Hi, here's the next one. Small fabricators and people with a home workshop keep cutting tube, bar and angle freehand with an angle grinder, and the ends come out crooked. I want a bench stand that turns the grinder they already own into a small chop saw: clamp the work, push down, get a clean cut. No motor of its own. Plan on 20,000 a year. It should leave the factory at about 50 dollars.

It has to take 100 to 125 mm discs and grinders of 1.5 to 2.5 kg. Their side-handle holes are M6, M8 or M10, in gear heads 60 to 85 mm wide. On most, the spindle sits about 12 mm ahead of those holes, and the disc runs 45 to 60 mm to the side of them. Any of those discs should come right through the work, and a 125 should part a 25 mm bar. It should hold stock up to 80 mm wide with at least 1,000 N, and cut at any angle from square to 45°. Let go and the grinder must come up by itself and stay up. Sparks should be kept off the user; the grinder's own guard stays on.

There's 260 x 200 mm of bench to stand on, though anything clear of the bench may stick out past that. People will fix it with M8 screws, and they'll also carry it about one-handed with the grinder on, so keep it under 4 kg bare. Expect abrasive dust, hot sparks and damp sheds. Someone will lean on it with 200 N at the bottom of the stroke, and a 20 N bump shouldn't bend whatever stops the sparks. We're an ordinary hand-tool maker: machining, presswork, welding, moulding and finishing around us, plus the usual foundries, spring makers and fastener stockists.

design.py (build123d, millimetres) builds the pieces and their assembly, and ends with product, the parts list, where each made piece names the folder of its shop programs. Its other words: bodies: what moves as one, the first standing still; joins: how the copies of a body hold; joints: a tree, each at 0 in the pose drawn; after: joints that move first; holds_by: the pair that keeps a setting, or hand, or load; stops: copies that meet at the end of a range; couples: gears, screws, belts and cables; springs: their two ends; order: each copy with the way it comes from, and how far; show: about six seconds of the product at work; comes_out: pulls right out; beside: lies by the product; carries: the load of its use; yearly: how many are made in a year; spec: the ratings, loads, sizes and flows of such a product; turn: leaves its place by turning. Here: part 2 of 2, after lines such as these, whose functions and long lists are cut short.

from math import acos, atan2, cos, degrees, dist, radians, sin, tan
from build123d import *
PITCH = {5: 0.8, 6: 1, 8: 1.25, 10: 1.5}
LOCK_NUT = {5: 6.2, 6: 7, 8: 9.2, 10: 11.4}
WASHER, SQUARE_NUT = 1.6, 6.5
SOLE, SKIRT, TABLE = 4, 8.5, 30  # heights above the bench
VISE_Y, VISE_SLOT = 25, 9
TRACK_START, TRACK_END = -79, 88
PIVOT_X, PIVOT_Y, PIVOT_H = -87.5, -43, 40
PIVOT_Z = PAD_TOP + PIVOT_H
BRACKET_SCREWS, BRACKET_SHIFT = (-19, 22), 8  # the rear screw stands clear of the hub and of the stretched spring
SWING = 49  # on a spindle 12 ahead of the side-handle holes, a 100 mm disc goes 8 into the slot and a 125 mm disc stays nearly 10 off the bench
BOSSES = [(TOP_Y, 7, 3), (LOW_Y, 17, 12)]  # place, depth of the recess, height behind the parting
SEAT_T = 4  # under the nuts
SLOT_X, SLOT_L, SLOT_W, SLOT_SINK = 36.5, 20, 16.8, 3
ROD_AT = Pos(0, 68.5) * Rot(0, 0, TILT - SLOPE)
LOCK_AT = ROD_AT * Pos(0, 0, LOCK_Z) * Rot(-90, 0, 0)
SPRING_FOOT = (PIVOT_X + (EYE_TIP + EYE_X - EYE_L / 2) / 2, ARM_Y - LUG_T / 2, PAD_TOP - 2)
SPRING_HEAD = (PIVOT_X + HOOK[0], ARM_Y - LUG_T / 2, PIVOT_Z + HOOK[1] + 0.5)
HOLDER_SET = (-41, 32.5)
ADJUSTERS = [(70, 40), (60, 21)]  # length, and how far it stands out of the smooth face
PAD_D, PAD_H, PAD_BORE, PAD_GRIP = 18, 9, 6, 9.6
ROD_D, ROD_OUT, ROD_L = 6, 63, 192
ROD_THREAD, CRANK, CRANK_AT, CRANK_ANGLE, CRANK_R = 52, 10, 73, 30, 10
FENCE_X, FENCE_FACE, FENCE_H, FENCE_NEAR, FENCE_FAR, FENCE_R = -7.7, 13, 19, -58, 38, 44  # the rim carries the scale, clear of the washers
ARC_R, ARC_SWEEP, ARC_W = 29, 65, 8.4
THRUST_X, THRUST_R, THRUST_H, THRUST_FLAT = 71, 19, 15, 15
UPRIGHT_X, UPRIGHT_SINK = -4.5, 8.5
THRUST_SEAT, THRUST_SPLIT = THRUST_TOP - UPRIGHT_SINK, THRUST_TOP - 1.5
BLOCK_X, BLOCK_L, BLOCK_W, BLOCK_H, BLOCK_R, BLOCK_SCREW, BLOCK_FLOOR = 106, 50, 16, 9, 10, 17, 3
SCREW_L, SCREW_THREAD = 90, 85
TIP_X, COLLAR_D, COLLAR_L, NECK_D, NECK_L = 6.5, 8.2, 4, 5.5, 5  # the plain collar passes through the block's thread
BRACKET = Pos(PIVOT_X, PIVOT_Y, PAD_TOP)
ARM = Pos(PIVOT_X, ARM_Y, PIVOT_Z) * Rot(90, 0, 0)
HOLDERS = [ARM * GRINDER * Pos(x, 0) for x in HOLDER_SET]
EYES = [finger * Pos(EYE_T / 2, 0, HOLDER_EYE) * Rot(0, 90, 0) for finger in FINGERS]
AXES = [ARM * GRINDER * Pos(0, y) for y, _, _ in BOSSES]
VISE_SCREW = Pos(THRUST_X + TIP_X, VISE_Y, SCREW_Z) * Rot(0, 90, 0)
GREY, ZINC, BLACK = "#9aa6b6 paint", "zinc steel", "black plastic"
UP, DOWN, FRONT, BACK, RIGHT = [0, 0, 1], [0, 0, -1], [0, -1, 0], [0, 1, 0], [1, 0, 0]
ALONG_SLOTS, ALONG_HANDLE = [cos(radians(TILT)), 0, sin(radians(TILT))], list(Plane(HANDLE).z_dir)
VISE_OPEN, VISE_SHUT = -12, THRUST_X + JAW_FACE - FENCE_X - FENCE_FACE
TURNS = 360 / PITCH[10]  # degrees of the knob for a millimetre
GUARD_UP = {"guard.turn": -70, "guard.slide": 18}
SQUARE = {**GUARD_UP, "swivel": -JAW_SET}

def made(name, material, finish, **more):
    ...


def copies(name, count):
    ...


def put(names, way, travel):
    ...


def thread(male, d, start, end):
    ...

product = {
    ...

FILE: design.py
    "pieces": {
        **made("Base", "cast iron", "black paint"),
        **made("Foot", "rubber", "black rubber"),
        **made("Bracket", "aluminium A380", GREY),
        **made("Cap", "PA6-GF30", BLACK),
        **made("Pivot pin", "cold-heading steel C10C", ZINC),
        **made("Spring", "spring steel", ZINC),
        **made("Arm", "aluminium A380", GREY),
        **made("Label", "PVC", BLACK),
        **made("Handle", "PP-GF30", BLACK),
        **made("Spacer", "PA6-GF30", BLACK),
        **made("Holder", "aluminium A380", GREY),
        **made("M8 bush", "PA6-GF30", BLACK),
        **made("M6 bush", "PA6-GF30", BLACK),
        **made("Pad", "rubber", "black rubber"),
        **made("Guard rod", "bolt steel 23MnB4", ZINC),
        **made("Guard", "PC-ABS V0", BLACK),
        **made("Fence", "aluminium A380", GREY),
        **made("Screw block", "aluminium A380", GREY, threads=thread(False, 10, [-BLOCK_W / 2, 0, BLOCK_H], [BLOCK_W / 2, 0, BLOCK_H])),
        **made("Vise screw", "cold-heading steel C10C", ZINC, threads=thread(True, 10, [0, 0, COLLAR_L + NECK_L], [0, 0, SCREW_THREAD])),
        **made("Knob", "PA6-GF30", BLACK),
        **made("Thrust piece", "aluminium A380", GREY, threads=thread(False, 8, [UPRIGHT_X, 0, 0], [UPRIGHT_X, 0, THRUST_SEAT])),
        **made("Jaw", "aluminium A380", GREY),
        **{name: {"bought": size, "finish": ZINC} for name, size in {
            "Bracket washer": "ISO7089 M6", "Bracket screw": "ISO4762 M6x16", "Cap washer": "ISO7089 M6", "Cap bolt": "ISO4017 M6x20",
            "Handle stud": "ISO4017 M8x25", "Handle collar": "ISO4032 M8", "Handle nut": "ISO7040 M8",
            "Holder washer": "ISO7089 M8", "Holder screw": "ISO4762 M8x25",
            "Adjusting nut": "ISO7040 M10", "Upper adjusting screw": "ISO4026 M10x70", "Lower adjusting screw": "ISO4026 M10x60",
            "Rod screw": "ISO4762 M5x16", "Rod nut": "ISO7040 M5",
            "Guard washer": "ISO7089 M6", "Guard nut": "ISO4032 M6", "Guard lock nut": "ISO7040 M6",
            "Fence washer": "ISO7089 M8", "Fence screw": "ISO4762 M8x20", "Block screw": "ISO4762 M6x16",
            "Jaw screw": "ISO4762 M8x30", "Jaw washer": "ISO7089 M8", "Jaw nut": "ISO7040 M8",
            "Grinder bolt": "ISO4017 M10x30", "Grinder nut": "ISO4032 M10", "M8 grinder bolt": "ISO4017 M8x25", "M8 grinder nut": "ISO4032 M8",
            "M6 grinder bolt": "ISO4017 M6x25", "M6 grinder nut": "ISO4032 M6",
        }.items()},
        "Square nut": {"bought": "square nut DIN 557 M8", "finish": ZINC, "material": "steel", "grams": 6,
                       "threads": thread(False, 8, [0, 0, 0], [0, 0, SQUARE_NUT])},
    },
    "bodies": {
        "base": ["Base-1"],
        "bracket": ["Bracket-1", *copies("Cap", 2), *copies("Cap washer", 4), *copies("Cap bolt", 4)],  # the cap bolts are also thread-locked
        "arm": ["Arm-1", "Pivot pin-1", "Label-1", "Handle-1", "Handle stud-1", "Handle collar-1", "Handle nut-1",
                "Rod screw-1", "Rod nut-1", *copies("Adjusting nut", 2)],
        "rear spacer": ["Spacer-1"],
        "front spacer": ["Spacer-2"],
        "rear holder": ["Holder-1", "Holder screw-1", "Holder washer-1", "M8 bush-1", "M8 grinder bolt-1", "M8 grinder nut-1"],
        "front holder": ["Holder-2", "Holder screw-2", "Holder washer-2", "M8 bush-2", "M8 grinder bolt-2", "M8 grinder nut-2"],
        "upper adjuster": ["Upper adjusting screw-1", "Pad-1"],
        "lower adjuster": ["Lower adjusting screw-1", "Pad-2"],
        "guard": ["Guard rod-1", "Guard-1", *copies("Guard washer", 2), "Guard nut-1", "Guard lock nut-1"],
        "fence screws": [*copies("Fence screw", 2), *copies("Fence washer", 2), *copies("Square nut", 2)],
        "fence": ["Fence-1"],
        "thrust piece": ["Thrust piece-1", "Jaw screw-1", "Jaw washer-1", "Jaw nut-1"],
        "jaw": ["Jaw-1"],
        "spindle": ["Vise screw-1", "Knob-1"],
    },
    "joins": [
        *[[name, "Base-1", "press"] for name in copies("Foot", 4)],
        ["Pivot pin-1", "Arm-1", "press"],
        *[[name, "Arm-1", "press"] for name in copies("Adjusting nut", 2)],  # a light push fit; the grinder's thrust keeps them on their seats
        ["Label-1", "Arm-1", "glue"],
        ["Handle-1", "Handle stud-1", "overmould"],
        ["Handle-1", "Handle collar-1", "overmould"],
        ["Knob-1", "Vise screw-1", "overmould"],
        ["Pad-1", "Upper adjusting screw-1", "press"],
        ["Pad-2", "Lower adjusting screw-1", "press"],
    ],
    "joints": [
        {"name": "bracket", "type": "slide", "on": "base", "moves": "bracket", "at": BRACKET.position, "axis": BACK,
         "range": [-BRACKET_SHIFT, BRACKET_SHIFT], "after": GUARD_UP, "holds_by": ["Bracket washer-1", "Bracket-1"]},
        {"name": "chop", "type": "hinge", "on": "bracket", "moves": "arm", "at": [PIVOT_X, PIVOT_Y, PIVOT_Z], "axis": BACK,
         "range": [0, SWING], "after": GUARD_UP, "holds_by": "hand"},
        {"name": "guard", "type": "turn-slide", "on": "arm", "moves": "guard", "at": (ARM * ROD_AT).position, "axis": BACK,
         "range": {"slide": [ROD_OUT - CRANK_AT - 1.5, ROD_OUT], "turn": [-260, 5]}, "comes_out": True, "holds_by": ["Rod screw-1", "Guard rod-1"]},
        *[{"name": name, "type": "slide", "on": "arm", "moves": name, "at": place.position, "axis": ALONG_SLOTS,
           "range": [side * SLOT_X + end * SLOT_L / 2 - x for end in (-1, 1)], "holds_by": [washer, "Arm-1"]}
          for name, place, side, x, washer in zip(("rear spacer", "front spacer"), HOLDERS, (-1, 1), HOLDER_SET, copies("Holder washer", 2))],
        *[{"name": f"{end} holder", "type": "hinge", "on": f"{end} spacer", "moves": f"{end} holder", "at": place.position, "axis": BACK,
           "holds_by": [f"Holder-{i}", "Arm-1"]} for i, end, place in zip((1, 2), ("rear", "front"), HOLDERS)],
        *[{"name": name, "type": "screw", "on": "arm", "moves": name, "at": axis.position, "axis": BACK, "pitch": PITCH[10], "comes_out": True,
           "range": [(out + recess + SEAT_T + LOCK_NUT[10] - back) * TURNS for back in (length - PAD_BORE, 0)]}
          for name, axis, (length, out), (_, recess, _) in zip(("upper adjuster", "lower adjuster"), AXES, ADJUSTERS, BOSSES)],
        {"name": "fence slide", "type": "slide", "on": "base", "moves": "fence screws", "at": [FENCE_X, VISE_Y, TABLE], "axis": RIGHT,
         "range": [TRACK_START + VISE_SLOT / 2 - FENCE_X + ARC_R, VISE_SHUT], "after": SQUARE, "holds_by": ["Fence-1", "Base-1"]},
        {"name": "mitre", "type": "hinge", "on": "fence screws", "moves": "fence", "at": [FENCE_X, VISE_Y, TABLE], "axis": UP,
         "range": [0, ARC_SWEEP], "after": {"fence slide": -15}, "holds_by": ["Fence washer-2", "Fence-1"]},
        {"name": "vise", "type": "slide", "on": "base", "moves": "thrust piece", "at": [THRUST_X, VISE_Y, TABLE], "axis": [-1, 0, 0],
         "range": [VISE_OPEN, VISE_SHUT]},
        # the spindle is guided by its thread in the screw block, and its tip takes the thrust piece along
        {"name": "knob", "type": "hinge", "on": "thrust piece", "moves": "spindle", "at": VISE_SCREW.position, "axis": [-1, 0, 0],
         "range": [VISE_OPEN * TURNS, VISE_SHUT * TURNS], "after": SQUARE},
        {"name": "swivel", "type": "hinge", "on": "thrust piece", "moves": "jaw", "at": [THRUST_X, VISE_Y, TABLE], "axis": UP,
         "range": [-97, 76], "after": GUARD_UP},
    ],
    "stops": [{"joint": "chop", "at": at, "between": ["Arm-1", "Bracket-1"]} for at in (0, SWING)],
    "couples": [{"follows": "vise", "drive": "knob", "ratio": 1 / TURNS, "between": ["Screw block-1", "Vise screw-1"]}],
    "springs": [{"copy": "Spring-1", "from": ["bracket", SPRING_FOOT], "to": ["arm", SPRING_HEAD]}],
    "order": [
        {"put": ["Base-1"]},
        put(copies("Foot", 4), DOWN, 12),
        put("Screw block-1", UP, 20),
        put(copies("Block screw", 2), UP, 30),
        {"group": "spindle", "steps": [{"put": ["Vise screw-1"]}, put("Knob-1", RIGHT, 20)]},  # the knob is moulded on
        put("Jaw-1", UP, 30),
        put("@spindle", RIGHT, 45),  # screwed through the block
        put("Thrust piece-1", UP, 30),
        put("Jaw screw-1", UP, 40),
        put("Jaw washer-1", DOWN, 20),
        put("Jaw nut-1", DOWN, 20),
        put("Fence-1", UP, 25),
        put(copies("Fence washer", 2), UP, 20),
        put(copies("Square nut", 2), DOWN, 20),
        put(copies("Fence screw", 2), UP, 30),
        put("Bracket-1", UP, 20),
        put(copies("Bracket washer", 2), UP, 40),
        put(copies("Bracket screw", 2), UP, 55),
        {"group": "arm", "steps": [
            {"put": ["Arm-1"]},
            put("Pivot pin-1", BACK, 55),
            put(copies("Adjusting nut", 2), BACK, 20),
            put("Label-1", FRONT, 10),
        ]},
        put("@arm", UP, 35),
        put(copies("Cap", 2), UP, 15),
        put(copies("Cap washer", 4), UP, 20),
        put(copies("Cap bolt", 4), UP, 25),
        put("Spring-1", [-1, 0, 0], 25),  # hooked into the eye, then stretched and hooked into the lug
        put(["Upper adjusting screw-1", "Lower adjusting screw-1"], FRONT, 70),
        put(copies("Pad", 2), BACK, 12),
        put(copies("Spacer", 2), BACK, 20),
        put(copies("Holder", 2), BACK, 30),
        put(copies("Holder washer", 2), FRONT, 10),
        put(copies("Holder screw", 2), FRONT, 35),
        *[put(f"M8 {name}-{i + 1}", list(Plane(eye).z_dir * side), travel)
          for i, eye in enumerate(EYES) for name, side, travel in (("bush", 1, 10), ("grinder bolt", 1, 27), ("grinder nut", -1, 20))],
        put("Handle nut-1", BACK, 20),
        # the collar is run onto the stud and the grip is moulded over both; then the stud is screwed into the lock nut
        {"group": "handle", "steps": [{"put": ["Handle collar-1"]}, put("Handle stud-1", ALONG_HANDLE, 30), put("Handle-1", ALONG_HANDLE, 20)]},
        put("@handle", ALONG_HANDLE, 25),
        put("Rod nut-1", BACK, 15),
        put("Guard rod-1", BACK, 70),
        put("Rod screw-1", list(Plane(ARM * LOCK_AT).z_dir), 25),
        put("Guard nut-1", BACK, 55),
        put("Guard washer-1", BACK, 50),
        put("Guard-1", BACK, 45),
        put("Guard washer-2", BACK, 15),
        put("Guard lock nut-1", BACK, 15),
        put(copies("Grinder bolt", 2), DOWN, 35),
        put(copies("Grinder nut", 2), UP, 30),
        *[put(copies(name, 2), UP, 30) for name in ("M6 grinder bolt", "M6 bush", "M6 grinder nut")],
    ],
    "beside": copies("M6 grinder bolt", 2),
    "carries": [{"on": copies("Holder", 2), "newtons": 25}],  # a 2.5 kg grinder
    "spec": {"size": [None, None, 310], "grams": 3400, "loads": [{"joint": "chop", "newtons": 200}],
             "work": [{"drive": "knob", "by": "hand", "out": "vise", "travel": VISE_SHUT - VISE_OPEN, "newtons": 1500}]},
    "show": [
        {"move": SQUARE, "seconds": 1.2},
        {"move": {"knob": 22 * TURNS}, "seconds": 1.8, "steady": True},
        {"move": {"chop": SWING}, "seconds": 1.8},
        {"move": {"chop": 0}, "seconds": 1.2},
    ],
}
